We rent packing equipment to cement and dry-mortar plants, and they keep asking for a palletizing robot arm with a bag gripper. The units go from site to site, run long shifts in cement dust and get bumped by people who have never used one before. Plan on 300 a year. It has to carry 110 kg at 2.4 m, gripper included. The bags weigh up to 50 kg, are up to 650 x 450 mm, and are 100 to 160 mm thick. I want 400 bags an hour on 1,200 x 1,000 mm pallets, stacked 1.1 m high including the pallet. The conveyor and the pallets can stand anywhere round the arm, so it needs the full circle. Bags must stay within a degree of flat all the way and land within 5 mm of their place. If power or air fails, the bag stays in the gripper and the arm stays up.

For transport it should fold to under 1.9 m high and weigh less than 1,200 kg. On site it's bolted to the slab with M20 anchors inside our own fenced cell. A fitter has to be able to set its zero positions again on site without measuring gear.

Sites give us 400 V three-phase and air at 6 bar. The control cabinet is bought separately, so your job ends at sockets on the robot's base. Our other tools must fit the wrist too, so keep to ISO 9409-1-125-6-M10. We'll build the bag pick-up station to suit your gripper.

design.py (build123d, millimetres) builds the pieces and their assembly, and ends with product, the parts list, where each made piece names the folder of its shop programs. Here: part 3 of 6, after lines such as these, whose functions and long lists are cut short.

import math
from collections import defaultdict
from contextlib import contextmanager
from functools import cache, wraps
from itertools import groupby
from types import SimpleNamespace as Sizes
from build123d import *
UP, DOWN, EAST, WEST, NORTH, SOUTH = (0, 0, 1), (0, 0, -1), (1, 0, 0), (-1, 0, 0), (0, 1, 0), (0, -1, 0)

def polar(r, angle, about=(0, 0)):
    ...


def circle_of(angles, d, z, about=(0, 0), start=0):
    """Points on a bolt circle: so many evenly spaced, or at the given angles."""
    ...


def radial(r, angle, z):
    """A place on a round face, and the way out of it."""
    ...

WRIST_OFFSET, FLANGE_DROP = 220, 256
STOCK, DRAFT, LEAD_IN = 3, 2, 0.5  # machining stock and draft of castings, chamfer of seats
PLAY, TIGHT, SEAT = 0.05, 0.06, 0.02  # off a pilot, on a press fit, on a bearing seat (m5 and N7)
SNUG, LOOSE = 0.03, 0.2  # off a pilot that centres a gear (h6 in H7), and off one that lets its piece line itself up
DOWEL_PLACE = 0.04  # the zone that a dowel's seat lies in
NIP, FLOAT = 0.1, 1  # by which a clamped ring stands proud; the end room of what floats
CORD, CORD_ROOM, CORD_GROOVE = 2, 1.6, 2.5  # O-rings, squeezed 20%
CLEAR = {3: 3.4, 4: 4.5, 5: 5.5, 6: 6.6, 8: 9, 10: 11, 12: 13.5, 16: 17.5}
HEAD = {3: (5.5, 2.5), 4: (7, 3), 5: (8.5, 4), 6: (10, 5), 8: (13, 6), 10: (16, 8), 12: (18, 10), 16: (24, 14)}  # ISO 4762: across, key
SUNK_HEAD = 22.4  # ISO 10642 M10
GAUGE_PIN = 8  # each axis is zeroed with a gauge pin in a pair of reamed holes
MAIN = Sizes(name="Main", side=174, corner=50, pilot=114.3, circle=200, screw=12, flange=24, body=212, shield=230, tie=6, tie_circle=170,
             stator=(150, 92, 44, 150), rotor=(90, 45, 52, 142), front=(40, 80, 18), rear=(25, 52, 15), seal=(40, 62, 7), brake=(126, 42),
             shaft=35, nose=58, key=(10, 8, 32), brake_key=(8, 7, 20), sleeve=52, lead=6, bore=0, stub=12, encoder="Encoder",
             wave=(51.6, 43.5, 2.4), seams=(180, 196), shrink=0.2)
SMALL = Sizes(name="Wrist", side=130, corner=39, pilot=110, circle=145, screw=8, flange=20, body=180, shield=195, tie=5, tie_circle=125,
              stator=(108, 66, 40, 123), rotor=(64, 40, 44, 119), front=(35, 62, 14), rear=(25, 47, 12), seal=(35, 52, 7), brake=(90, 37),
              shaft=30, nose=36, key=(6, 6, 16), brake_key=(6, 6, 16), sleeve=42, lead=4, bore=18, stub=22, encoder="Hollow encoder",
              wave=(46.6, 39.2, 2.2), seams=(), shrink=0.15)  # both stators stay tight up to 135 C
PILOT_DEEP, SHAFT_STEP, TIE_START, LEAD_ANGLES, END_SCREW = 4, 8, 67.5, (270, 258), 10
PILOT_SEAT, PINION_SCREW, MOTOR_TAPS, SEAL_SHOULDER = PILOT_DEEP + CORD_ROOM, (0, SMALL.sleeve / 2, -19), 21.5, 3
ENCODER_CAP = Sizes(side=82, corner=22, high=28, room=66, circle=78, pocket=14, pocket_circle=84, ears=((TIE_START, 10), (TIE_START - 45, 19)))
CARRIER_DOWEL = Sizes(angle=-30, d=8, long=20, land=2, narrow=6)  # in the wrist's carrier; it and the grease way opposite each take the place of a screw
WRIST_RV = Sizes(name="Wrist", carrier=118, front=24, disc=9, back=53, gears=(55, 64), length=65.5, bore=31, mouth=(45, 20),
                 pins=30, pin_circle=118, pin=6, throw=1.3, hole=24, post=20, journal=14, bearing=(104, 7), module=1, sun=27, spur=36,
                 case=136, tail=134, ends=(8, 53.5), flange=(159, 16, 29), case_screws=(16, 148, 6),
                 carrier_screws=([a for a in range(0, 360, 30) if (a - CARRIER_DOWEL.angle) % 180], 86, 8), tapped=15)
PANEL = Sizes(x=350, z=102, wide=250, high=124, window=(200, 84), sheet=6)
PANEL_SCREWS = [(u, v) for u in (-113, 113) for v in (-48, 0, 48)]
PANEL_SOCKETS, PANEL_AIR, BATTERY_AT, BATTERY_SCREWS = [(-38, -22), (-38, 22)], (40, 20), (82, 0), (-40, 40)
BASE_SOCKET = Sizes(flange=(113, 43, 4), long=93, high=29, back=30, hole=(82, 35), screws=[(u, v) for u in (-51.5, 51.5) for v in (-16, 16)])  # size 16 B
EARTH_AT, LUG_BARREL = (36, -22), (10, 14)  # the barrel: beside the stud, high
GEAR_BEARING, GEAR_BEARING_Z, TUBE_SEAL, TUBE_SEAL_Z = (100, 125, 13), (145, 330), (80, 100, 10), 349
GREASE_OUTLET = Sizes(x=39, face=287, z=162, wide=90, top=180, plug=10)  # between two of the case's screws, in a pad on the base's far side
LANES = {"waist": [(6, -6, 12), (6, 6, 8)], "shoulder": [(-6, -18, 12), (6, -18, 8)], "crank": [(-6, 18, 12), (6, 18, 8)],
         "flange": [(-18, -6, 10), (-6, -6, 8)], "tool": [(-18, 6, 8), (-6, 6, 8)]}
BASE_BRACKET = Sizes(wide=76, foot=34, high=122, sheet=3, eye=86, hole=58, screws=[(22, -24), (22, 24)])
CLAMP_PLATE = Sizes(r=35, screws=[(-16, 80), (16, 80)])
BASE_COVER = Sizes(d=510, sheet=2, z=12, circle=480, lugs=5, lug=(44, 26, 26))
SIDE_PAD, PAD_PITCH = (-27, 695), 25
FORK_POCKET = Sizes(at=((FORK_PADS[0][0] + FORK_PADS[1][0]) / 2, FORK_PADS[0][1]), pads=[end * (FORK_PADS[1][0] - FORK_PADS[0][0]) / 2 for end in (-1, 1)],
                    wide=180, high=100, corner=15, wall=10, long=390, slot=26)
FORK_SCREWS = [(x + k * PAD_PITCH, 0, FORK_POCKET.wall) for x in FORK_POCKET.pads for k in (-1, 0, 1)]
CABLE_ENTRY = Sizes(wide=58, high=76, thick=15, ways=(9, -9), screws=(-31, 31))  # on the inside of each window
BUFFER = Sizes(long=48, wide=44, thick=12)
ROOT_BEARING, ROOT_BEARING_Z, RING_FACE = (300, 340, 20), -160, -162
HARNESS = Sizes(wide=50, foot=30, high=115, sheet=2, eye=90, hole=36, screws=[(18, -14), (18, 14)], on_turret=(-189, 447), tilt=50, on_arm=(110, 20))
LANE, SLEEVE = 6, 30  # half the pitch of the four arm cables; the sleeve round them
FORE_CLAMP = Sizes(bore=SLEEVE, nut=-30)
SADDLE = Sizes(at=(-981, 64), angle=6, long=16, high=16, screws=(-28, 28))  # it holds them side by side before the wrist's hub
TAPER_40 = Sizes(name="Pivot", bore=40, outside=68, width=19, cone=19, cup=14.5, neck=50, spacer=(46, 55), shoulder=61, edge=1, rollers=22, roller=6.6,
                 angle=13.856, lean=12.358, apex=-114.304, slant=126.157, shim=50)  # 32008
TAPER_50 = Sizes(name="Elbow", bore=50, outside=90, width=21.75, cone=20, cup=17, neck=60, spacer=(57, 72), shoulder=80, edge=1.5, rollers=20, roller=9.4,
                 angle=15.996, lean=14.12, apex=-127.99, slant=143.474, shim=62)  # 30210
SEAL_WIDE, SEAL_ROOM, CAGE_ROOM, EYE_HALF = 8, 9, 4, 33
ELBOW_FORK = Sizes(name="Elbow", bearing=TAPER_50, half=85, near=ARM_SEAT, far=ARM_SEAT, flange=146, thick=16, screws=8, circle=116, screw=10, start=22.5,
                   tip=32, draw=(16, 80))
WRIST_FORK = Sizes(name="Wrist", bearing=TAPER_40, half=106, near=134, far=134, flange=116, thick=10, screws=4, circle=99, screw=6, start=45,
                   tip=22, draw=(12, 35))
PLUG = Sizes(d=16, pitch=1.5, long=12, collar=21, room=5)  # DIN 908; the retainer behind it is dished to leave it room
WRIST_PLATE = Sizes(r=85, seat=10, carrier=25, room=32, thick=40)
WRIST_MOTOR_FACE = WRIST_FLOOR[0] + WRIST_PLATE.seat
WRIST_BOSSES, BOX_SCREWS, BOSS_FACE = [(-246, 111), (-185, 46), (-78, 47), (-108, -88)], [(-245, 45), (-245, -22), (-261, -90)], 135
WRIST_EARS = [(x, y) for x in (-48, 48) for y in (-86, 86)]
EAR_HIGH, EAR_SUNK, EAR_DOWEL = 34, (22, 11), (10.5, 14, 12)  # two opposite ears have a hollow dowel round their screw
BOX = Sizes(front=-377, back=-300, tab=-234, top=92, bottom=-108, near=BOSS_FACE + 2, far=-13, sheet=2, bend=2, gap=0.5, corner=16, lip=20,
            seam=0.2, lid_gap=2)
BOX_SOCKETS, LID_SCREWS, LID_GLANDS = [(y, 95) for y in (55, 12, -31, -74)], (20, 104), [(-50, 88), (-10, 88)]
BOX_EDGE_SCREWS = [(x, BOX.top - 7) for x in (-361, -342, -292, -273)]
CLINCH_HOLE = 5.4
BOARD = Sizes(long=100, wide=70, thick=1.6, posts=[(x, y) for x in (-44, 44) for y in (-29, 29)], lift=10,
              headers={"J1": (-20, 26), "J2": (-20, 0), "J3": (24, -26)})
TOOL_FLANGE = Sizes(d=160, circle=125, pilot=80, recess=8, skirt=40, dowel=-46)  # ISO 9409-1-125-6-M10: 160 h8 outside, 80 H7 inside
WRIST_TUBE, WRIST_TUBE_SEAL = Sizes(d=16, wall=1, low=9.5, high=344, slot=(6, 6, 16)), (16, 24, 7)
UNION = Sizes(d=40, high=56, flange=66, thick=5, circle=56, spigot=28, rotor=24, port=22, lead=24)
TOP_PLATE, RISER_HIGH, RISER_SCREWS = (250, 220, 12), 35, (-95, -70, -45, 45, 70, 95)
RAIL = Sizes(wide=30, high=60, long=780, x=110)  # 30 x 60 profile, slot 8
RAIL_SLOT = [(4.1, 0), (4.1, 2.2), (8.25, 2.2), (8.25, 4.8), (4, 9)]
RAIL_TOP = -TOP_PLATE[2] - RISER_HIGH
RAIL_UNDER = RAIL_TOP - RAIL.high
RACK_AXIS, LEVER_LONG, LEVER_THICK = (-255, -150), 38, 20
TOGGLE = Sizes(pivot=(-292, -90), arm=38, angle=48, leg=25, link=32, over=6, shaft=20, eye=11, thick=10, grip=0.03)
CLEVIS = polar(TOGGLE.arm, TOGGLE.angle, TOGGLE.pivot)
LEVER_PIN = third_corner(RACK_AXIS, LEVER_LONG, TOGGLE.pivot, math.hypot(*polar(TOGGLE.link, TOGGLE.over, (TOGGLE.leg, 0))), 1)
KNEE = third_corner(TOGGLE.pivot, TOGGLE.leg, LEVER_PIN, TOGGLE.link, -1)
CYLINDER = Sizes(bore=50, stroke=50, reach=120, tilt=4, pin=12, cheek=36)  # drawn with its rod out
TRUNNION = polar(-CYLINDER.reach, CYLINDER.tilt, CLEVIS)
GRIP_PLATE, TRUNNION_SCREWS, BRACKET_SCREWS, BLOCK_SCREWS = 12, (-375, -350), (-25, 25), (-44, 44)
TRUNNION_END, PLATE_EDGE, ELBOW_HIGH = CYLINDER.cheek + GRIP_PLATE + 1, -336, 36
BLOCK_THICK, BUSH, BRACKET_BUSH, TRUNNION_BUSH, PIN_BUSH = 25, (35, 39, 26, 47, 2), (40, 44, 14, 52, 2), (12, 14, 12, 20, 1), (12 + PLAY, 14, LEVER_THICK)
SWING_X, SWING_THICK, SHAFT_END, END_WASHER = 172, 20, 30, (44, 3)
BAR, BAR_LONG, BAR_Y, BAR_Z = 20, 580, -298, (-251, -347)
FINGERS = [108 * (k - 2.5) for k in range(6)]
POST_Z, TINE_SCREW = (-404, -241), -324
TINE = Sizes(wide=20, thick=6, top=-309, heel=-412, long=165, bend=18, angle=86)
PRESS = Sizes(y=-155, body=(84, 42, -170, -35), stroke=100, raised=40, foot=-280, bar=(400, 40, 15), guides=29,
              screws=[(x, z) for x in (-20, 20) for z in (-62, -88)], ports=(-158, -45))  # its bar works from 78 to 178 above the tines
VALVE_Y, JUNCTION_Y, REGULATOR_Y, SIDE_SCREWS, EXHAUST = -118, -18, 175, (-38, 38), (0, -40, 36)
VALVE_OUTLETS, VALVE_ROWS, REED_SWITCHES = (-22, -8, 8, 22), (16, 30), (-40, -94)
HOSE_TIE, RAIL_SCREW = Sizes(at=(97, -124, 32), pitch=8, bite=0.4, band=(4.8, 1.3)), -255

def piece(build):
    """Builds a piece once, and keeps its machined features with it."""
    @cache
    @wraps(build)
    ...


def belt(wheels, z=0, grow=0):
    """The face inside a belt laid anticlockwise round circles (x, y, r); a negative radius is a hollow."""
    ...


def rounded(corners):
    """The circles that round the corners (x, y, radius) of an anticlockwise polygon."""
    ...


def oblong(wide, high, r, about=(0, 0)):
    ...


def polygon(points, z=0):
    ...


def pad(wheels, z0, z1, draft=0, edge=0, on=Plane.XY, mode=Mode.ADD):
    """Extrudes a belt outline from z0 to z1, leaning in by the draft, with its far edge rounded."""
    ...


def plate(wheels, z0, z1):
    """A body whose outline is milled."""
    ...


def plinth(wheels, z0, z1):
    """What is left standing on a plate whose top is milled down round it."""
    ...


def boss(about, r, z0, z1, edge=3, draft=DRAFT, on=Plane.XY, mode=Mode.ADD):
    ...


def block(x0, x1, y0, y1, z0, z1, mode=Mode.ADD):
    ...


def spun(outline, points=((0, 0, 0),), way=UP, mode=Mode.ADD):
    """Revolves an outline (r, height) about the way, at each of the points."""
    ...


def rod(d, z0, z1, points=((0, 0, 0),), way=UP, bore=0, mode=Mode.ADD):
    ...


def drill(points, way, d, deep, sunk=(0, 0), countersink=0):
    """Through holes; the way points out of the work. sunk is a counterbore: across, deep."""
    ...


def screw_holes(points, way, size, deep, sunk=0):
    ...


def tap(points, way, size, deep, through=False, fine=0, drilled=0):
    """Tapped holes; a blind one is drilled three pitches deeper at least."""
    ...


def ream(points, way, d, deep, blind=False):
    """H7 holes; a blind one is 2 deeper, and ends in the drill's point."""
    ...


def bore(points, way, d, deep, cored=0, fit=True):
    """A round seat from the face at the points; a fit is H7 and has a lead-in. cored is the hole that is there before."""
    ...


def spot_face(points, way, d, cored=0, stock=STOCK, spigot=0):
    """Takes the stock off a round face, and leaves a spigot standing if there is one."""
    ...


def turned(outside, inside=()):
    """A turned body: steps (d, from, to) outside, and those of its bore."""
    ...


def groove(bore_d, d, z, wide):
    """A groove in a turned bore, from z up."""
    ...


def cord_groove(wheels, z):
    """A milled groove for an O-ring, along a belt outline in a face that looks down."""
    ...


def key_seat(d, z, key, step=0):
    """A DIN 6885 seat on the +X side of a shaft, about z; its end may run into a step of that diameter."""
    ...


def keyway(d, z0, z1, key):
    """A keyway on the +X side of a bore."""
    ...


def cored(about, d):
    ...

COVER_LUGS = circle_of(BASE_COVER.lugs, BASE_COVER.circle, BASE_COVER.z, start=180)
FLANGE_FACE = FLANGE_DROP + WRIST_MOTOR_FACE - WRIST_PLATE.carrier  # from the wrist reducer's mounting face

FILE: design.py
WRIST_SCREWS, WRIST_DOWEL = [-a for a in WRIST_RV.carrier_screws[0]], polar(WRIST_RV.carrier_screws[1] / 2, -CARRIER_DOWEL.angle)
WRIST_SUNK = (17, 14)  # the seats of the carrier screws' washers: across, under the motor's face
WRIST_INLET, WRIST_VENT = (180 - CARRIER_DOWEL.angle, -17), (14, 61)  # grease ways: angle, height
PLATE_ZERO, FLANGE_ZERO = (180, -22), (TOOL_FLANGE.dowel, 60)  # a gauge with two pins finds these holes one above the other
FLANGE_FLOOR, GEAR_ROOM = WRIST_RV.length + FLOAT, 106
TUBE_GROOVE = FLANGE_FLOOR + 3


@piece
def make_wrist_plate():
    # a piece of its own, since no spindle reaches the motor's seat beside the lever
    p, (_, circle, size), outline = WRIST_PLATE, WRIST_RV.carrier_screws, []
    (inlet, out), (mark, back), hole = radial(p.r, *WRIST_INLET), radial(p.r, *PLATE_ZERO), WRIST_RV.mouth[0]
    for x, y in sorted(WRIST_EARS, key=lambda ear: math.atan2(ear[1], ear[0])):
        angle = math.degrees(math.atan2(y, x))
        outline += [(0, 0, p.r), (*polar(p.r + 13, angle - 17), -12), (x, y, 15), (*polar(p.r + 13, angle + 17), -12)]
    with BuildPart() as body:
        plate(outline, -p.thick, -p.seat)
        plinth(oblong(SMALL.side, SMALL.side, 20), -p.seat, 0)
        bore([(0, 0, 0)], UP, SMALL.pilot, PILOT_SEAT)
        bore([(0, 0, -PILOT_SEAT)], UP, hole, p.carrier - PILOT_DEEP, fit=False)
        bore([(0, 0, -p.thick)], DOWN, WRIST_RV.flange[0] + 3, p.thick - p.room, fit=False)
        bore([(0, 0, -p.room)], DOWN, WRIST_RV.carrier, p.room - p.carrier)
        cord_groove([(0, 0, (SMALL.pilot - CORD) / 2)], -p.carrier)
        drill(circle_of(WRIST_SCREWS, circle, -PILOT_SEAT), UP, CLEAR[size], p.carrier - PILOT_SEAT, (WRIST_SUNK[0], WRIST_SUNK[1] - PILOT_SEAT))
        ream([(*WRIST_DOWEL, -p.carrier)], DOWN, CARRIER_DOWEL.d - SEAT, CARRIER_DOWEL.long / 2, blind=True)
        tap(circle_of(4, SMALL.circle, 0, start=45), UP, SMALL.screw, MOTOR_TAPS)
        drill([(*ear, -p.thick) for ear in WRIST_EARS], DOWN, CLEAR[10], p.thick - p.seat, EAR_SUNK)
        bore([(*ear, -p.seat) for ear in WRIST_EARS[1:3]], UP, EAR_DOWEL[1] - SEAT, EAR_DOWEL[2] / 2)
        ream([mark], back, GAUGE_PIN, 8, blind=True)
        tap([inlet], out, 8, 9)
        drill([inlet], out, 6, p.r - hole / 2 + 1)
    return body.part


@piece
def make_dowel_8x20():
    """A diamond pin: the pilot centres the carrier, and the head's two lands only set its angle."""
    pin = CARRIER_DOWEL
    half = [(pin.land / 2, -pin.d / 2), (pin.narrow / 2, 0), (pin.land / 2, pin.d / 2)]
    with BuildPart() as dowel:
        rod(pin.d - SNUG, 0, pin.long / 2)
        extrude(polygon(half + [(-x, -y) for x, y in half]), pin.long / 2, UP, mode=Mode.INTERSECT)
        rod(pin.d, pin.long / 2, pin.long)
    return dowel.part


@piece
def make_tool_flange():
    """A cup on the reducer's case, with a skirt round the case's flange."""
    t, rv, tube = TOOL_FLANGE, WRIST_RV, WRIST_TUBE
    (rim, top, seat), (count, circle, size), step, ledge = rv.flange, rv.case_screws, rv.ends[1] + FLOAT, FLANGE_FACE - tube.low
    (vent, out), (mark, back) = radial(t.d / 2, *WRIST_VENT), radial(t.d / 2, *FLANGE_ZERO)
    with BuildPart() as flange:
        turned([(2 * WRIST_PLATE.r, top, t.skirt), (t.d - PLAY, t.skirt, FLANGE_FACE)],
               [(rim + 1, top, seat), (rv.case, seat, step), (GEAR_ROOM, step, FLANGE_FLOOR), (tube.d - 2 * SEAT, FLANGE_FLOOR, ledge),
                (tube.d - 2 * tube.wall, ledge, FLANGE_FACE)])
        groove(tube.d, tube.d + 2 * CORD_ROOM, TUBE_GROOVE, CORD_GROOVE)
        ream([mark], back, GAUGE_PIN, 6, blind=True)
        bore([(0, 0, FLANGE_FACE)], UP, t.pilot, t.recess)
        tap([vent], out, 6, 12)
        drill([vent], out, 4, (t.d - GEAR_ROOM) / 2 + 1)
        tap(circle_of(count, circle, seat), DOWN, size, 14)
        tap(circle_of(6, t.circle, FLANGE_FACE, start=t.dowel + 30), UP, 10, 18.5)
        ream(circle_of(1, t.circle, FLANGE_FACE, start=t.dowel), UP, 10, 14, blind=True)
    return flange.part


@piece
def make_wrist_tube():
    t = WRIST_TUBE
    with BuildPart() as tube:
        turned([(t.d, t.low, t.high)])
        cored((0, 0), t.d - 2 * t.wall)
        key_seat(t.d, t.high, t.slot)  # open at the end, for the dog of the union's rotor
    return tube.part


TUBE_TOP = WRIST_TUBE.high - FLANGE_DROP - WRIST_MOTOR_FACE - SMALL.shield - ENCODER_CAP.high  # above the encoder cap
UNION_PORT, UNION_LEAD = (-UNION.d / 2 - 12, 0, UNION.port), (0, UNION.d / 2 + 8, UNION.lead)


@piece
def make_union_case():
    """z = 0 lies on the encoder cap."""
    u = UNION
    with BuildPart() as case:
        turned([(u.spigot - PLAY, -6, 0), (u.flange, 0, u.thick), (u.d, u.thick, u.high)])
        rod(14, -14, 0, [UNION_PORT], WEST)
        rod(10, -10, 0, [UNION_LEAD], NORTH)
        rod(u.rotor + 0.1, -6, u.high - 8, mode=Mode.SUBTRACT)
        screw_holes(circle_of(4, u.circle, u.thick, start=45), UP, 4, u.thick)
    return case.part


@piece
def make_union_rotor():
    """Its socket is the tube's upper bearing, and leaves it room to grow."""
    t = WRIST_TUBE
    with BuildPart() as spindle:
        turned([(UNION.rotor, -6, UNION.high - 8.1)], [(t.d + PLAY, -6, TUBE_TOP + FLOAT)])
        block(t.d / 2 - t.wall, t.d / 2 + 1, PLAY - t.slot[0] / 2, t.slot[0] / 2 - PLAY, TUBE_TOP - 4, TUBE_TOP + FLOAT)
    return spindle.part


def bent_strip(path, thick, radius):
    """The section of a bent sheet whose inner face follows the path, which turns left at every bend."""
    points = [Vector(p) for p in path]
    outs = [(b - a).normalized().cross(Vector(UP)) for a, b in zip(points, points[1:])]
    outer = [p + (m + n) * (thick / (1 + m.dot(n))) for p, m, n in zip(points, outs[:1] + outs, outs + outs[-1:])]
    face = polygon([(p.X, p.Y) for p in outer + points[::-1]])
    for r, corners in ((radius, points[1:-1]), (radius + thick, outer[1:-1])):
        face = face.fillet_2d(r, [v for v in face.vertices() if any((Vector(v) - c).length < 0.001 for c in corners)])
    return face


@piece
def make_wrist_box():
    """A tray folded from its front wall, with closed corners that are welded; the near side runs on as the mounting tab."""
    b, t = BOX, BOX.sheet
    wall, corner = b.front + t, t + b.bend + b.gap
    with BuildPart() as box:
        sides = bent_strip([(b.tab, b.near - t), (wall, b.near - t), (wall, b.far + t), (b.back, b.far + t)], t, b.bend)
        extrude(Plane.XZ.offset(corner - b.top) * sides, b.top - b.bottom - 2 * corner, SOUTH)
        for end, z in ((b.tab, b.near - t), (b.back, b.far)):
            block(b.front + corner, end, b.bottom, b.top, z, z + t)
        chamfer(box.edges().filter_by(Axis.Z).group_by(Axis.X)[-1], b.corner)
        flaps = bent_strip([(b.back, b.top - t), (wall, b.top - t), (wall, b.bottom + t), (b.back, b.bottom + t)], t, b.bend)
        extrude(Pos(0, 0, b.far + corner) * flaps, b.near - b.far - 2 * corner, UP)
        for y in (b.top - t, b.bottom):
            block(b.front + corner, b.back, y, y + t, b.far + t + b.seam, b.near - t - b.seam)
        tap([(*at, b.near) for at in BOX_EDGE_SCREWS], UP, 3, t, through=True)
        screw_holes([(*at, b.near) for at in BOX_SCREWS], UP, 8, t)
        drill([(b.front, y, z) for y, z in BOX_SOCKETS], WEST, 16.5, t)
        for y, way in ((b.top, NORTH), (b.bottom, SOUTH)):
            screw_holes([(b.back - 12, y, z) for z in LID_SCREWS], way, 4, t)
    return box.part


BOARD_AT = (BOX.back - BOX.sheet - BOARD.lift, 22, 34)


def lid_section(thick):
    b = BOX
    low, high = b.bottom + b.sheet + thick, b.top - b.sheet - thick
    return bent_strip([(b.back - b.lip, low), (b.back - thick, low), (b.back - thick, high), (b.back - b.lip, high)], thick, b.bend + b.sheet - thick)


@piece
def make_lid_seal():
    """Sponge cord on a side of the box, which the lid's edge squeezes by a third"""
    with BuildPart() as seal:
        extrude(lid_section(BOX.sheet + 1), 1.5 * BOX.lid_gap, UP)
    return seal.part


@piece
def make_box_lid():
    b, t = BOX, BOX.sheet
    with BuildPart() as lid:
        extrude(Pos(0, 0, b.far + t + b.lid_gap) * lid_section(t), b.near - b.far - 2 * (t + b.lid_gap), UP)
        drill([(b.back, *at) for at in LID_GLANDS], EAST, 16.5, t)
        screw_holes([(b.back, BOARD_AT[1] + x, BOARD_AT[2] + y) for x, y in BOARD.posts], EAST, 3, t)
        for y, way in ((b.top - t, NORTH), (b.bottom + t, SOUTH)):
            drill([(b.back - 12, y, z) for z in LID_SCREWS], way, CLINCH_HOLE, t)
    return lid.part


@piece
def make_tool_board():
    with BuildPart() as board:
        block(-BOARD.long / 2, BOARD.long / 2, -BOARD.wide / 2, BOARD.wide / 2, 0, BOARD.thick)
        drill([(*at, BOARD.thick) for at in BOARD.posts], UP, 3.2, BOARD.thick)
    return board.part


@piece
def make_connector_plate():
    t = PANEL.sheet
    with BuildPart() as body:
        pad(oblong(PANEL.wide, PANEL.high, 8), 0, t)
        screw_holes([(*at, t) for at in PANEL_SCREWS], UP, 6, t)
        for x, y in PANEL_SOCKETS:
            pad(oblong(*BASE_SOCKET.hole, 2, (x, y)), 0, t, mode=Mode.SUBTRACT)
            tap([(x + u, y + v, t) for u, v in BASE_SOCKET.screws], UP, 4, t, through=True)
        drill([(*PANEL_AIR, t), (*BATTERY_AT, t)], UP, 16.5, t)
        tap([(*EARTH_AT, t)], UP, 6, t, through=True)
        tap([(BATTERY_AT[0], BATTERY_AT[1] + y, t) for y in BATTERY_SCREWS], UP, 4, t, through=True)
    return body.part


def eyed_bracket(h):
    with BuildPart() as bracket:
        extrude(Plane.XZ * bent_strip([(0, h.high), (0, h.sheet), (h.foot, h.sheet)], h.sheet, h.sheet), h.wide / 2, both=True)
        screw_holes([(*at, h.sheet) for at in h.screws], UP, 6, h.sheet)
        drill([(0, 0, h.eye)], EAST, h.hole, h.sheet)
    return bracket.part


@piece
def make_harness_bracket():
    return eyed_bracket(HARNESS)

@piece
def make_base_bracket():
    return eyed_bracket(BASE_BRACKET)


@piece
def make_clamp_plate():
    """It holds the harness on the waist's axis, and turns it with the turret."""
    thick = BASE_BRACKET.sheet
    with BuildPart() as body:
        pad([(0, 0, CLAMP_PLATE.r), *[(*at, 10) for at in reversed(CLAMP_PLATE.screws)]], 0, thick)
        drill([(0, 0, thick)], UP, BASE_BRACKET.hole, thick)
        screw_holes([(*at, thick) for at in CLAMP_PLATE.screws], UP, 6, thick)
    return body.part


@piece
def make_fork_pocket():
    """X runs along the tine, and z = 0 lies on the turret's pads."""
    p = FORK_POCKET
    with BuildPart() as pocket:
        pad(oblong(p.high, p.wide, p.corner, (0, p.wide / 2)), -p.long / 2, p.long / 2, on=Plane.YZ)
        pad(oblong(p.high - 2 * p.wall, p.wide - 2 * p.wall, p.corner - p.wall, (0, p.wide / 2)), -p.long, p.long, on=Plane.YZ, mode=Mode.SUBTRACT)
        screw_holes([(x, y, 0) for x, y, _ in FORK_SCREWS], DOWN, 12, p.wall)
        for x in p.pads:
            pad([(x + end * PAD_PITCH, 0, p.slot / 2) for end in (-1, 1)], p.wide - p.wall - 1, p.wide + 1, mode=Mode.SUBTRACT)
    return pocket.part


@piece
def make_base_cover():
    """It closes the base from below, and carries the harness's loop."""
    c = BASE_COVER
    with BuildPart() as cover:
        rod(c.d, 0, c.sheet)
        screw_holes([(x, y, c.sheet) for x, y, _ in COVER_LUGS], UP, 6, c.sheet)
    return cover.part


# ======== Gripper ========
@piece
def make_top_plate():
    long, wide, thick = TOP_PLATE
    with BuildPart() as body:
        plate(oblong(long, wide, 4), -thick, 3)
        spot_face([(0, 0, 0)], UP, 340, spigot=TOOL_FLANGE.pilot - PLAY)
        bore([(0, 0, 3)], UP, 30, thick + 3.5, fit=False)
        screw_holes(circle_of(6, TOOL_FLANGE.circle, 0, start=30), UP, 10, thick)
        ream(circle_of(1, TOOL_FLANGE.circle, 0), UP, 10, thick)
        screw_holes([(x, y, 0) for x in (-RAIL.x, RAIL.x) for y in RISER_SCREWS], UP, 6, thick)
    return body.part


@piece
def make_riser():
    with BuildPart() as riser:
        block(-RAIL.wide / 2, RAIL.wide / 2, -TOP_PLATE[1] / 2, TOP_PLATE[1] / 2, 0, RISER_HIGH)
        screw_holes([(0, y, RISER_HIGH) for y in RISER_SCREWS], UP, 6, RISER_HIGH)
    return riser.part


def rail_outline():
    """One slot in each narrow face and two in each wide one."""
    points, slot = [], [(-u, deep) for u, deep in RAIL_SLOT] + RAIL_SLOT[::-1]
    for angle in (0, 90, 180, 270):
        out, half, middles = (RAIL.wide / 2, RAIL.high / 2, (-15, 15)) if angle % 180 == 0 else (RAIL.high / 2, RAIL.wide / 2, (0,))
        face = [(1 - half, 0), *[(middle + u, deep) for middle in middles for u, deep in slot], (half - 1, 0)]
        points += [polar(u, angle + 90, polar(out - deep, angle)) for u, deep in face]
    return points


RAIL_CORES, RAIL_CORE, RAIL_HOLLOW = [(0, -15, 0), (0, 15, 0)], 6.8, [(12, -4.5), (12, 4.5), (-12, 4.5), (-12, -4.5)]


@piece
def make_rail():
    with BuildPart() as rail:
        extrude(polygon(rail_outline()), RAIL.long / 2, both=True)
        rod(RAIL_CORE, -RAIL.long, RAIL.long, RAIL_CORES, mode=Mode.SUBTRACT)
        extrude(polygon(RAIL_HOLLOW), RAIL.long, both=True, mode=Mode.SUBTRACT)
    return rail.part


@piece
def make_trunnion_plate():
    edge, y = RAIL.x + RAIL.wide / 2, TRUNNION[0]
    # forked, for the cylinder's front fitting and the dip of its barrel
    half = [(24, y + 22, 15), (24, y - 42, 5), (62, y - 42, 5), (62, -RAIL.long / 2, 10), (edge, -RAIL.long / 2, 3), (edge, PLATE_EDGE, 3)]
    with BuildPart() as body:
        plate(rounded(half + [(-a, b, r) for a, b, r in reversed(half)]), 0, GRIP_PLATE)
        screw_holes([(side * RAIL.x, b, GRIP_PLATE) for side in (-1, 1) for b in TRUNNION_SCREWS]
                    + [(side * (CYLINDER.cheek + GRIP_PLATE / 2), y + b, GRIP_PLATE) for side in (-1, 1) for b in BRACKET_SCREWS], UP, 6, GRIP_PLATE)
    return body.part


@piece
def make_trunnion_bracket():
    """It runs on round the toggle's pivot and the rack's shaft, so that the toggle's force closes in it"""
    y, foot = TRUNNION[0], RAIL_UNDER
    with BuildPart() as bracket:
        plate([(*TRUNNION, 22), (y - 34, foot + 26, 4), (y - 36, foot + 2, 2), (PLATE_EDGE + 2, foot - 10, -10), (*RACK_AXIS, 30), (*TOGGLE.pivot, 16)],
              0, GRIP_PLATE)
        bore([(*RACK_AXIS, GRIP_PLATE)], UP, BRACKET_BUSH[1], GRIP_PLATE + 0.5)
        ream([(*at, GRIP_PLATE) for at in (TRUNNION, TOGGLE.pivot)], UP, TRUNNION_BUSH[1], GRIP_PLATE)
        tap([(y + along, foot, GRIP_PLATE / 2) for along in BRACKET_SCREWS], SOUTH, 6, 15)
    return bracket.part


@piece
def make_bearing_block():
    top = RAIL_UNDER - RACK_AXIS[1]
    half = [(30, -40, 5), (30, top - GRIP_PLATE, 8), (54, top - GRIP_PLATE, 2), (54, top, 2)]
    with BuildPart() as housing:
        plate(rounded(half + [(-x, y, r) for x, y, r in reversed(half)]), 0, BLOCK_THICK)
        bore([(0, 0, BLOCK_THICK)], UP, BUSH[1], BLOCK_THICK + 0.5)
        screw_holes([(x, top, BLOCK_THICK / 2) for x in BLOCK_SCREWS], NORTH, 6, GRIP_PLATE)
    return housing.part


# Lever and swing arms are shrunk on: the fits alone hold 450 and 220 N m, and the keys alone would bear under 120 MPa
LEVER_KEY, SWING_KEY, LEVER_SEAT = (12, 8, 32), (8, 7, 25), 42
SWING_KEY_AT = SWING_X + SWING_THICK - 2 - SWING_KEY[2] / 2
SHAFT_SHOULDER, SHAFT_HALF = RAIL.x - BLOCK_THICK / 2 - BUSH[4] - 0.2, SWING_X + SWING_THICK - 0.5


@piece
def make_rack_shaft():
    middle = LEVER_KEY[2] / 2 + 4
    ends = [(BRACKET_BUSH[0] - PLAY, middle, SHAFT_SHOULDER), (BUSH[0] - PLAY, SHAFT_SHOULDER, SWING_X), (SHAFT_END + TIGHT, SWING_X, SHAFT_HALF)]
    with BuildPart() as shaft:
        turned([(d, -b, -a) for d, a, b in reversed(ends)] + [(LEVER_SEAT + TIGHT, -middle, middle)] + ends)
        key_seat(LEVER_SEAT, 0, LEVER_KEY)
        for side, way in ((1, UP), (-1, DOWN)):
            key_seat(SHAFT_END, side * SWING_KEY_AT, SWING_KEY, BUSH[0])
            tap([(0, 0, side * SHAFT_HALF)], way, 8, 20)
    return shaft.part


def seen_from(origin, at):
    return at[0] - origin[0], at[1] - origin[1]


@piece
def make_lever():
    pin = seen_from(RACK_AXIS, LEVER_PIN)
    with BuildPart() as lever:
        plate([(0, 0, 31), (*pin, 12), (0, 0, 31), (14, 0, 24)], 0, LEVER_THICK)
        bore([(0, 0, LEVER_THICK)], UP, LEVER_SEAT, LEVER_THICK + 0.5)
        ream([(*pin, LEVER_THICK)], UP, PIN_BUSH[1], LEVER_THICK)
        keyway(LEVER_SEAT, 0, LEVER_THICK, LEVER_KEY)
    return lever.part


@piece
def make_bell_crank():
    clevis, knee = (seen_from(TOGGLE.pivot, at) for at in (CLEVIS, KNEE))
    with BuildPart() as crank:
        plate([(*clevis, TOGGLE.eye + 1), (0, 0, 16), (*knee, TOGGLE.eye)], 0, LEVER_THICK)
        bore([(0, 0, LEVER_THICK)], UP, TOGGLE.shaft, LEVER_THICK + 0.5)
        ream([(*at, LEVER_THICK) for at in (clevis, knee)], UP, PIN_BUSH[1], LEVER_THICK)
    return crank.part


@piece
def make_toggle_shaft():
    journal, shoulder, end = TRUNNION_BUSH[0] - PLAY, CYLINDER.cheek - TRUNNION_BUSH[4] - 0.5, CYLINDER.cheek + GRIP_PLATE
    with BuildPart() as shaft:
        turned([(journal, -end, -shoulder), (TOGGLE.shaft + 2 * SEAT, -shoulder, shoulder), (journal, shoulder, end)])
    return shaft.part


@piece
def make_toggle_link():
    """Hardened pins are pressed into both links of a pair, as in a roller chain."""
    with BuildPart() as link:
        plate([(x, 0, TOGGLE.eye) for x in (0, TOGGLE.link)], 0, TOGGLE.thick)
        ream([(x, 0, TOGGLE.thick) for x in (0, TOGGLE.link)], UP, CYLINDER.pin - TOGGLE.grip, TOGGLE.thick)
    return link.part


SWING_FACES = (-64, -57)  # where the screws of the upper and the lower bar bear


@piece
def make_swing_arm():
    inner, (upper, lower) = BAR_Y - RACK_AXIS[0], SWING_FACES
    with BuildPart() as arm:
        plate([(0, 0, 44), (upper + 30, -26, 30), (upper + 6, -109, 6), (lower - 10, -127, -10), (lower + 4, -205, 4), (inner - 4, -205, 4),
               (inner + 30, -82, -30)], 0, SWING_THICK)
        bore([(0, 0, SWING_THICK)], UP, SHAFT_END, SWING_THICK + 0.5)
        for face, z in zip(SWING_FACES, BAR_Z):
            screw_holes([(face, z - RACK_AXIS[1], SWING_THICK / 2)], WEST, 8, inner - face)
        keyway(SHAFT_END, 0, SWING_THICK, SWING_KEY)
    return arm.part


@piece
def make_end_washer():
    with BuildPart() as washer:
        rod(END_WASHER[0], 0, END_WASHER[1], bore=CLEAR[8])
    return washer.part


def rack_bar(upper):
    fingers = [(x, 0, 0) for x in FINGERS]
    with BuildPart() as bar:
        block(-BAR_LONG / 2, BAR_LONG / 2, 0, BAR, -BAR / 2, BAR / 2)
        tap([(side * (SWING_X + SWING_THICK / 2), 0, 0) for side in (-1, 1)], SOUTH, 8, BAR, through=True)
        if upper:
            screw_holes(fingers, SOUTH, 6, BAR)
        else:
            tap(fingers, SOUTH, 6, BAR, through=True)
    return bar.part


@piece
def make_upper_bar():
    return rack_bar(upper=True)


@piece
def make_lower_bar():
    return rack_bar(upper=False)


@piece
def make_finger_post():
    with BuildPart() as post:
        block(-BAR / 2, BAR / 2, 0, BAR, *POST_Z)
        tap([(0, 0, BAR_Z[0])], SOUTH, 6, BAR, through=True)
        screw_holes([(0, 0, TINE_SCREW)], SOUTH, 5, BAR)
        screw_holes([(0, 0, BAR_Z[1])], SOUTH, 6, BAR)
    return post.part


@piece
def make_tine():
    t = TINE
    heel = (t.thick, t.heel + t.thick)
    with BuildPart() as tine:
        extrude(bent_strip([(t.thick, t.top), heel, polar(t.long, t.angle - 90, heel)], t.thick, t.bend), t.wide / 2, both=True)
        tap([(t.thick, TINE_SCREW, 0)], EAST, 5, t.thick, through=True)
        screw_holes([(t.thick, BAR_Z[1], 0)], EAST, 6, t.thick)
    return tine.part


@piece
def make_press_bracket():
    under = RAIL_UNDER - 22
    half = [(RAIL.x + RAIL.wide / 2, under, 2), (RAIL.x + RAIL.wide / 2, RAIL_UNDER, 2), (30, RAIL_UNDER, 10), (44, RAIL_TOP, 3)]
    with BuildPart() as bracket:
        plate(rounded(half + [(-x, y, r) for x, y, r in reversed(half)]), 0, GRIP_PLATE)
        screw_holes([(*at, GRIP_PLATE) for at in PRESS.screws], UP, 6, GRIP_PLATE)
        screw_holes([(x, under, GRIP_PLATE / 2) for x in (-RAIL.x, RAIL.x)], SOUTH, 6, RAIL_UNDER - under)
    return bracket.part


@piece
def make_press_bar():
    long, wide, thick = PRESS.bar
    with BuildPart() as bar:
        block(-long / 2, long / 2, -wide / 2, wide / 2, -thick, 0)
        drill([(x, 0, -thick) for x in (-15, 15)], DOWN, CLEAR[6], thick, (20, 8))
    return bar.part


CYLINDER_PORTS = [(0, -29.5, 0), (-140, -29.5, 0)]


@piece
def make_cylinder_barrel():
    """X runs toward the rod, Z along the trunnions."""
    with BuildPart() as barrel:
        spun([(0, -158), (14, -158), (14, -156), (31, -156), (33, -154), (33, -124), (29, -124), (29, -98), (30.5, -98), (30.5, -90), (29, -90),
              (29, -44), (30.5, -44), (30.5, -36), (29, -36), (29, -18), (33, -18), (33, 18), (0, 18)], way=EAST)
        rod(24, -CYLINDER.cheek + 1.1, CYLINDER.cheek - 1.1)
        rod(CYLINDER.pin - PLAY, -TRUNNION_END, TRUNNION_END)
        block(-160, 20, -40, -29.5, -20, 20, Mode.SUBTRACT)
        boss((0, 0), 13, -28, -40, 2, 0, Plane.XZ)  # the end lock's housing
        for x in REED_SWITCHES:
            block(x - 12, x + 12, 28, 37, -5, 5)
        rod(CYLINDER.bore, -112, -90 + CYLINDER.stroke, way=EAST, mode=Mode.SUBTRACT)
        rod(20, -50, 18, way=EAST, mode=Mode.SUBTRACT)
        rod(8, 0, 12, [(-156, y, z) for y in (-17, 17) for z in (-17, 17)], EAST, mode=Mode.SUBTRACT)
        tap(CYLINDER_PORTS, SOUTH, 10, 8)
        for way in (UP, DOWN):
            tap([(0, 0, way[2] * TRUNNION_END)], way, 6, 9)
    return barrel.part


@piece
def make_cylinder_rod():
    reach = CYLINDER.reach
    with BuildPart() as piston:
        rod(CYLINDER.bore - 0.1, CYLINDER.stroke - 112, CYLINDER.stroke - 90, way=EAST)
        rod(19.9, CYLINDER.stroke - 90, reach - 41, way=EAST)
        extrude(Plane.YZ * polygon([polar(15, 60 * k) for k in range(6)], reach - 51), 8, EAST)
        pad([(reach, 0, 14), (reach - 41, 10, 2), (reach - 41, -10, 2)], -20, 20)
        block(reach - 37, reach + 20, -20, 20, -LEVER_THICK / 2 - 0.2, LEVER_THICK / 2 + 0.2, Mode.SUBTRACT)
        cored((reach, 0), CYLINDER.pin + PLAY)
    return piston.part


@piece
def make_press_cylinder():
    wide, thick, z0, z1 = PRESS.body
    with BuildPart() as body:
        pad(oblong(wide, thick, 2), z0, z1)
        for x in (-27, -9, 9, 27):  # sensor grooves
            block(x - 1.5, x + 1.5, -thick / 2, -thick / 2 + 4, z0, z1, Mode.SUBTRACT)
        rod(12, 0, 14, [(0, thick / 2, z) for z in PRESS.ports], NORTH)
        rod(25, z0 + 10, z0 + 22 + PRESS.stroke, mode=Mode.SUBTRACT)
        rod(12, z0, z0 + 10, mode=Mode.SUBTRACT)
        rod(14, z0, z1 - 6, [(x, 0, 0) for x in (-PRESS.guides, PRESS.guides)], mode=Mode.SUBTRACT)
        tap([(x, -thick / 2, z) for x, z in PRESS.screws], SOUTH, 6, 10)
    return body.part


@piece
def make_press_slide():
    wide, thick, z0 = *PRESS.body[:2], PRESS.body[2] + PRESS.raised
    with BuildPart() as slide:
        pad(oblong(wide - 2, thick - 4, 2), PRESS.foot, PRESS.foot + 10)
        rod(11.9, PRESS.foot + 10, z0 + 10)
        rod(24.9, z0 + 10, z0 + 22)
        rod(13.9, PRESS.foot + 10, z0 + 28, [(x, 0, 0) for x in (-PRESS.guides, PRESS.guides)])
        tap([(x, 0, PRESS.foot) for x in (-15, 15)], DOWN, 6, 10, through=True)
    return slide.part


@piece
def make_valve_block():
    """z = 0 lies on the rail's side, y is up."""
    with BuildPart() as valves:
        pad(oblong(94, 58, 3), 0, 8)
        for x in (-15, 15):
            pad(oblong(27, 56, 2, (x, 0)), 8, 38, edge=1.5)
            pad(oblong(20, 18, 2, (x, -14)), 38, 46, edge=1)
        rod(12, 0, 14, [(x, 28, z) for x in VALVE_OUTLETS for z in VALVE_ROWS], NORTH)
        pad(oblong(57, 26, 2, EXHAUST[:2]), 0, EXHAUST[2])
        tap([EXHAUST], UP, 10, 10)
        screw_holes([(x, -8, 8) for x in SIDE_SCREWS], UP, 6, 8)
    return valves.part


@piece
def make_silencer():
    with BuildPart() as silencer:
        spun([(0, -7), (5, -7), (5, 0), (8, 0), (9, 4), (9, 42), (7, 46), (0, 46)])
    return silencer.part


@piece
def make_junction_box():
    with BuildPart() as box:
        pad(oblong(92, 24, 3, (0, -8)), 0, 8)
        pad(oblong(62, 78, 3, (0, -6)), 0, 20, edge=2)
        screw_holes([(x, -8, 8) for x in SIDE_SCREWS], UP, 6, 8)
    return box.part


@piece
def make_regulator():
    with BuildPart() as regulator:
        pad(oblong(100, 76, 3), 0, 8)
        pad(oblong(62, 76, 3), 8, 38, edge=2)
        tap([(10, 0, 38)], UP, 10, 10)
        screw_holes([(x, -8, 8) for x in SIDE_SCREWS], UP, 6, 8)
    return regulator.part


@piece
def make_gauge():
    with BuildPart() as gauge:
        boss((0, 0), 22, 0, 26, 3, 0)
        rod(10, -8, 0)
    return gauge.part


@piece
def make_air_elbow():
    with BuildPart() as elbow:
        spun([(0, -7), (5, -7), (5, 0), (8, 0), (8, ELBOW_HIGH - 10), (10, ELBOW_HIGH - 10), (10, ELBOW_HIGH + 10), (0, ELBOW_HIGH + 10)])
        spun([(0, 0), (8, 0), (8, 28), (6, 28), (6, 30), (8.5, 30), (8.5, 33), (0, 33)], [(0, 0, ELBOW_HIGH)], EAST)
    return elbow.part


@piece
def make_cable_tie():
    t = HOSE_TIE
    loop, (wide, thick) = oblong(4 * t.pitch - t.bite, 2 * t.pitch - t.bite, 4), t.band
    with BuildPart() as tie:
        extrude(belt(loop, 0, thick), wide / 2, both=True)
        pad(oblong(7, 6, 1, (t.pitch, t.pitch + 3.3)), -4, 4)
        pad(loop, -wide, wide, mode=Mode.SUBTRACT)
    return tie.part


@piece
def make_rail_cap():
    with BuildPart() as cap:
        pad(oblong(RAIL.wide, RAIL.high, 2), 0, 3)
        rod(RAIL_CORE + 2 * SEAT, -10, 0, RAIL_CORES)
    return cap.part


@piece
def make_slot_nut():
    """z = 0 is the rail's face, y runs along the slot."""
    half = [(5, -7), (7.5, -4.6), (7.5, -2.2), (3.9, -2.2), (3.9, -0.5)]
    with BuildPart() as nut:
        extrude(Plane.XZ * polygon(half + [(-x, z) for x, z in reversed(half)]), 8, both=True)
        tap([(0, 0, -0.5)], UP, 6, 6.5, through=True)
    return nut.part


# ======== Standard parts ========
def hex_socket(key, top, deep):
    extrude(polygon([polar(key / math.sqrt(3), 60 * k) for k in range(6)], top), deep, DOWN, mode=Mode.SUBTRACT)


@cache
def cap_screw(size, long):
    head, key = HEAD[size]
    with BuildPart() as screw:
        spun([(0, -long), (size / 2, -long), (size / 2, 0), (head / 2, 0), (head / 2, 0.9 * size), (head / 2 - 0.1 * size, size), (0, size)])
        hex_socket(key, size, 0.55 * size)
    return screw.part


@piece
def make_sunk_screw():
    with BuildPart() as screw:
        spun([(0, -25), (5, -25), (5, 5 - SUNK_HEAD / 2), (SUNK_HEAD / 2, 0), (0, 0)])
        hex_socket(6, 0, 4.4)
    return screw.part


@cache
def set_screw(long):
    with BuildPart() as screw:
        rod(6, -long, 0)
        hex_socket(3, 0, 0.39 * long)
    return screw.part


@piece
def make_screw_plug():
    with BuildPart() as plug:
        rod(PLUG.d, -PLUG.long, 0)
        rod(PLUG.collar, 0, 3)
        hex_socket(8, 3, 7.5)
    return plug.part


@cache
def outlet_plug(d):
    with BuildPart() as plug:
        rod(d, -GREASE_OUTLET.plug, 0)
        hex_socket(d / 2, 0, 5)
    return plug.part


@piece
def make_grease_nipple():
    with BuildPart() as nipple:
        spun([(0, -6), (4, -6), (4, 4), (2.3, 6), (2.3, 8), (3.3, 9), (2.3, 12), (0, 12)])
        extrude(polygon([polar(5.2, 60 * k) for k in range(6)]), 4, UP)
    return nipple.part


@cache
def plain_ring(inner, outer, wide):
    with BuildPart() as ring:
        rod(outer, 0, wide, bore=inner)
    return ring.part


@cache
def ball_ring(sizes, inner):
    d, outside, wide = sizes
    split, pitch, ball = d + 0.32 * (outside - d), (d + outside) / 2, 0.3 * (outside - d)
    with BuildPart() as ring:
        if inner:
            rod(split, 0, wide, bore=d)
        else:
            rod(outside, 0, wide, bore=split + 0.2)
        with Locations((0, 0, wide / 2)):
            Torus(pitch / 2, ball / 2 + 0.1 * inner, mode=Mode.SUBTRACT if inner else Mode.ADD)
    return ring.part


@cache
def lip_seal(d, outside, wide):
    with BuildPart() as seal:
        spun([(d / 2, 0), (outside / 2, 0), (outside / 2, wide), (outside / 2 - 2, wide), (outside / 2 - 2, 2), (d / 2 + 2.5, 2), (d / 2 + 2.5, wide - 2),
              (d / 2, wide - 2)])
    return seal.part


def taper_cup(b):
    slope = math.tan(math.radians(b.angle))
    with BuildPart() as cup:
        rod(b.outside, 0, b.cup)
        fillet(cup.edges().filter_by(GeomType.CIRCLE).sort_by(Axis.Z)[0], b.edge)
        Cone(0.04 - b.apex * slope, 0.04 + (b.cup - b.apex) * slope, b.cup, align=(Align.CENTER, Align.CENTER, Align.MIN), mode=Mode.SUBTRACT)
    return cup.part


def taper_cone(b):
    """The inner ring with its rollers and cage."""
    half = math.radians(b.angle - b.lean)
    slope, long = math.tan(math.radians(b.lean) - half), 0.68 * b.cone
    low, high = b.width - 0.87 * b.cone, b.width - 0.19 * b.cone
    r_low, r_high = (low - b.apex) * slope + 0.05, (high - b.apex) * slope + 0.05
    cage, flare = (b.bore + b.outside) / 4 + 0.2 * b.roller, 0.41 * b.cone * math.tan(math.radians(b.lean))
    with BuildPart() as cone:
        with Locations((0, 0, (low + high) / 2)):
            Cone(cage - flare, cage + flare, 0.82 * b.cone)
            Cone(cage - flare - 0.12 * b.roller, cage + flare - 0.12 * b.roller, 0.82 * b.cone, mode=Mode.SUBTRACT)
        with Locations(*[Rot(0, 0, 360 * k / b.rollers) * Pos(0, 0, b.apex) * Rot(0, b.lean, 0) * Pos(0, 0, b.slant) for k in range(b.rollers)]):
            Cone((b.slant - long / 2) * math.tan(half), (b.slant + long / 2) * math.tan(half), long)
        spun([(b.bore / 2, b.width - b.cone), (r_low + 0.12 * b.roller, b.width - b.cone), (r_low + 0.12 * b.roller, low), (r_low, low), (r_high, high),
              (r_high + 0.35 * b.roller, high), (r_high + 0.35 * b.roller, b.width), (b.bore / 2, b.width)])
        fillet(cone.edges().filter_by(GeomType.CIRCLE).group_by(Axis.Z)[-1].sort_by(SortBy.RADIUS)[0], b.edge)
    return cone.part


@piece
def make_pivot_bearing_cup():
    return taper_cup(TAPER_40)


@piece
def make_elbow_bearing_cup():
    return taper_cup(TAPER_50)


@piece
def make_pivot_bearing_cone():
    return taper_cone(TAPER_40)


@piece
def make_elbow_bearing_cone():
    return taper_cone(TAPER_50)


@cache
def parallel_key(wide, high, long):
    with BuildPart() as key:
        pad([(0, end * (long - wide) / 2, wide / 2) for end in (-1, 1)], 0, high, on=Plane.YZ)
    return key.part


@cache
def flanged_bush(d, outside, long, flange, thick):
    """z = 0 is the flange's back."""
    with BuildPart() as bush:
        spun([(d / 2, thick - long), (outside / 2, thick - long), (outside / 2, 0), (flange / 2, 0), (flange / 2, thick), (d / 2, thick)])
    return bush.part


@cache
def panel_socket(thread, high):
    with BuildPart() as socket:
        r = thread / 2
        spun([(0, -14), (r, -14), (r, 0), (r + 6, 0), (r + 6, 4), (r + 3, 4), (r + 3, high), (r - 2, high), (r - 2, 3), (0, 3)])
    return socket.part


@piece
def make_base_socket():
    s, (long, wide, thick) = BASE_SOCKET, BASE_SOCKET.flange
    with BuildPart() as socket:
        pad(oblong(long, wide, 4), 0, thick)
        pad(oblong(s.long, wide, 5), thick, s.high)
        pad(oblong(s.long - 8, wide - 8, 2), 14, s.high, mode=Mode.SUBTRACT)
        pad(oblong(s.hole[0] - 1, s.hole[1] - 1, 2), -s.back, 0)  # insert and strain-relief frame
        pad(oblong(s.long - 12, 16, 3, (0, wide / 2 + 5)), 16, 24)  # locking lever
        screw_holes([(*at, thick) for at in s.screws], UP, 4, thick)
    return socket.part


@piece
def make_cable_gland():
    with BuildPart() as gland:
        spun([(0, -8), (8, -8), (8, 0), (7.6, 3.5), (7.6, 5.5), (10.6, 5.5), (10.6, 19), (7.6, 25), (0, 25)])
        extrude(polygon([polar(19 / math.sqrt(3), 60 * k) for k in range(6)]), 3.5, UP)
        cored((0, 0), 10)
    return gland.part


@piece
def make_clinch_nut():
    with BuildPart() as nut:
        spun([(2, -0.9), (CLINCH_HOLE / 2, -0.9), (CLINCH_HOLE / 2, 0), (3.95, 0), (3.95, 2), (2, 2)])
    return nut.part


@cache
def panel_nut(thread):
    with BuildPart() as nut:
        extrude(polygon([polar((thread + 6) / math.sqrt(3), 60 * k) for k in range(6)]), 5, UP)
        cored((0, 0), thread)
    return nut.part


@piece
def make_board_post():
    with BuildPart() as post:
        extrude(polygon([polar(3.2, 60 * k) for k in range(6)]), BOARD.lift, UP)
        tap([(0, 0, BOARD.lift)], UP, 3, BOARD.lift, through=True)
    return post.part


@piece
def make_earth_lug():
    beside, high = LUG_BARREL
    with BuildPart() as lug:
        pad([(0, 0, 6), (beside, 0, 3)], 0, 2)
        rod(5, 2, high, [(beside, 0, 0)])
        cored((0, 0), 6.4)
    return lug.part


@piece
def make_battery_box():
    with BuildPart() as box:
        pad(oblong(40, 92, 4), 0, 4)
        pad(oblong(40, 68, 4), 4, 42, edge=3)
        screw_holes([(0, y, 4) for y in BATTERY_SCREWS], UP, 4, 4)
    return box.part


@piece
def make_clevis_pin():
    r = (CYLINDER.pin - PLAY) / 2
    with BuildPart() as pin:
        spun([(0, -23), (9, -23), (9, -20), (r, -20), (r, 20.2), (5.75, 20.2), (5.75, 21.3), (r, 21.3), (r, 23.5), (r - LEAD_IN, 24), (0, 24)])
    return pin.part


@piece
def make_circlip():
    with BuildPart() as circlip:
        rod(14.8, 0, 1, [(0, -0.4, 0)])
        pad(oblong(7, 4, 1, (0, 7)), 0, 1)
        cored((0, 0), 11.5)
        block(-0.4, 0.4, 0, 10, 0, 1, Mode.SUBTRACT)
        for x in (-2, 2):
            cored((x, 7.3), 1.7)
    return circlip.part


def grommet(h, ways):
    """It grips each line in a way (x, y, d) of its own."""
    r, t = h.hole / 2, h.sheet
    with BuildPart() as body:
        spun([(0, -t - 4), (r + 2, -t - 4), (r + 2, -t), (r, -t), (r, 0), (r + 2, 0), (r + 2, 4), (0, 4)])
        for x, y, d in ways:
            cored((x, y), d)
    return body.part


@piece
def make_harness_grommet():
    return grommet(HARNESS, [(x * LANE, y * LANE, d) for x, y, d in ((1, 1, 10), (-1, 1, 8), (-1, -1, 8), (1, -1, 8))])


@piece
def make_waist_grommet():
    return grommet(BASE_BRACKET, [lane for pair in LANES.values() for lane in pair])


@piece
def make_cable_entry():
    """A split frame whose rubber inserts grip a motor's two cables."""
    c = CABLE_ENTRY
    with BuildPart() as frame:
        pad(oblong(c.wide, c.high, 6), 0, c.thick, edge=2)
        for x, (*_, d) in zip(c.ways, LANES["shoulder"]):
            cored((x, 0), d)
        screw_holes([(0, y, c.thick) for y in c.screws], UP, 5, c.thick)
    return frame.part


@piece
def make_harness_clamp():
    c = FORE_CLAMP
    with BuildPart() as clamp:
        rod(c.bore + 8, -10, 10, way=EAST, bore=c.bore)
        rod(12, c.nut, -c.bore / 2 - 2)
        tap([(0, 0, c.nut)], DOWN, 6, 11, through=True)
    return clamp.part


@piece
def make_saddle_clamp():
    s = SADDLE
    with BuildPart() as saddle:
        pad(oblong(s.long, 2 * s.screws[1] + 12, 3), 0, s.high, edge=1)
        for lane, d in ((3, 10), (1, 8), (-1, 8), (-3, 8)):
            rod(d, -s.long, s.long, [(0, lane * LANE, s.high / 2)], EAST, mode=Mode.SUBTRACT)
        screw_holes([(0, y, s.high) for y in s.screws], UP, 6, s.high)
    return saddle.part


@piece
def make_buffer():
    with BuildPart() as buffer:
        pad(oblong(BUFFER.wide, BUFFER.long, 3), 0, BUFFER.thick)
    return buffer.part


# ======== What the pieces are ========
YELLOW, BLACK, RED, BLACKENED, BRIGHT, ALU = "#f7c900 paint", "#17181a paint", "#c4122c paint", "blackened steel", "ground steel", "aluminium"
GREY_IRON, DUCTILE, A356, AL6061, AL6063 = "cast iron", "ductile iron", "aluminium A356", "aluminium 6061-T6", "aluminium 6063-T6"
CRMO, GEAR_STEEL, SHEET_STEEL = "alloy steel 42CrMo4", "case-hardening steel 16MnCr5", "steel DC01"
PIECES = {}


def made(material, finish, *names):
    for name in names:
        PIECES[name] = {"folder": name.lower().replace(" ", "_"), "material": material, "finish": finish}


def bought(name, sold_as, material=None, finish=None, grams=None, **more):
    PIECES[name] = {key: value for key, value in dict(bought=sold_as, material=material, finish=finish, grams=grams, **more).items() if value}


def thread(d, pitch, start, end, male=True):
    return {"male": male, "d": d, "pitch": pitch, "from": list(start), "to": list(end)}


def tapped_holes(part):
    return [thread(c.d, c.pitch, at, Vector(at) - Vector(c.way) * c.deep, False) for c in part.cuts if c.kind == "tap" for at in c.points]


def dowel_seats(points):
    return {"features": [{"at": list(at), "size": "H7", "position": DOWEL_PLACE} for at in points]}


made(GREY_IRON, BLACK, "Base")
made(GREY_IRON, YELLOW, "Gear case", "Shoulder cover")
made(DUCTILE, YELLOW, "Turret", "Lower arm", "Crank", "Drive rod", "Triangle")
made(A356, YELLOW, "Forearm", "Rear rod", "Upper rod", "Wrist housing")
made(CRMO, BLACKENED, "Rod pin", "Crank pin", "Through pin", "Elbow shaft", "Wrist shaft", "Tail shaft", "Elbow sleeve", "Wrist sleeve", "Tail sleeve",
     "Retainer", "Dished retainer", "Stop pin", "Tool flange")
made(CRMO, BRIGHT, "Main motor shaft", "Wrist motor shaft")
made(GEAR_STEEL, BRIGHT, "Centre gear", "Waist pinion", "Shoulder pinion", "Wrist pinion")
made("mild steel S235", BLACKENED, "Cable tube", "End washer", "Main bearing clamp", "Wrist bearing clamp")
made("steel C45", BRIGHT, "Eye spacer", "Elbow spacer", "Wrist spacer")
made("stainless steel 304", BRIGHT, "Wrist tube")
made("steel C45", "zinc steel", "Elbow plate", "Rack shaft", "Lever", "Bell crank", "Toggle shaft", "Toggle link")
made(AL6061, BLACK, "Rod cap", "Crank cap", "Bearing shroud", "Main motor flange", "Wrist motor flange", "Terminal cover")
made(AL6063, BLACK, "Main motor housing", "Wrist motor housing")
made(AL6061, RED, "Main end shield", "Wrist end shield", "Encoder cap", "Hollow encoder cap")
made(AL6061, YELLOW, "Wrist plate")
made(SHEET_STEEL, YELLOW, "Wrist box", "Box lid")
made("mild steel S235", BLACK, "Connector plate")
made("steel S355", YELLOW, "Fork pocket")
made(SHEET_STEEL, "zinc steel", "Harness bracket", "Base bracket", "Clamp plate", "Base cover")
made("FR4", "green plastic", "Tool board")
made(AL6061, ALU, "Top plate", "Riser", "Trunnion plate", "Trunnion bracket", "Bearing block", "Upper bar", "Lower bar", "Finger post", "Press bracket")
made("aluminium 7075-T6", ALU, "Swing arm")
made(AL6063, ALU, "Rail")
made("stainless steel 420", "stainless steel", "Tine")
made("acetal (POM)", "#e6d9bd plastic", "Press bar", "Tube liner")

BALL_BEARINGS = {"6208": (MAIN.front, 370), "6205": (MAIN.rear, 130), "6007": (SMALL.front, 155), "6005": (SMALL.rear, 80), "61820": (GEAR_BEARING, 310),
                 "300": (ROOT_BEARING, 2100)}
SEALS = [MAIN.seal, SMALL.seal, TUBE_SEAL, WRIST_TUBE_SEAL, *[(b.neck, b.outside, SEAL_WIDE) for b in (TAPER_40, TAPER_50)]]
KEYS = [MAIN.key, MAIN.brake_key, SMALL.key, LEVER_KEY, SWING_KEY]
PLUGS = ("plug", "signal plug")
SPACERS = {EYE_HALF: "Eye spacer", ELBOW_FORK.half: "Elbow spacer", WRIST_FORK.half: "Wrist spacer"}


def sized(kind, sizes):
    return kind + " " + "x".join(f"{size:g}" for size in sizes)
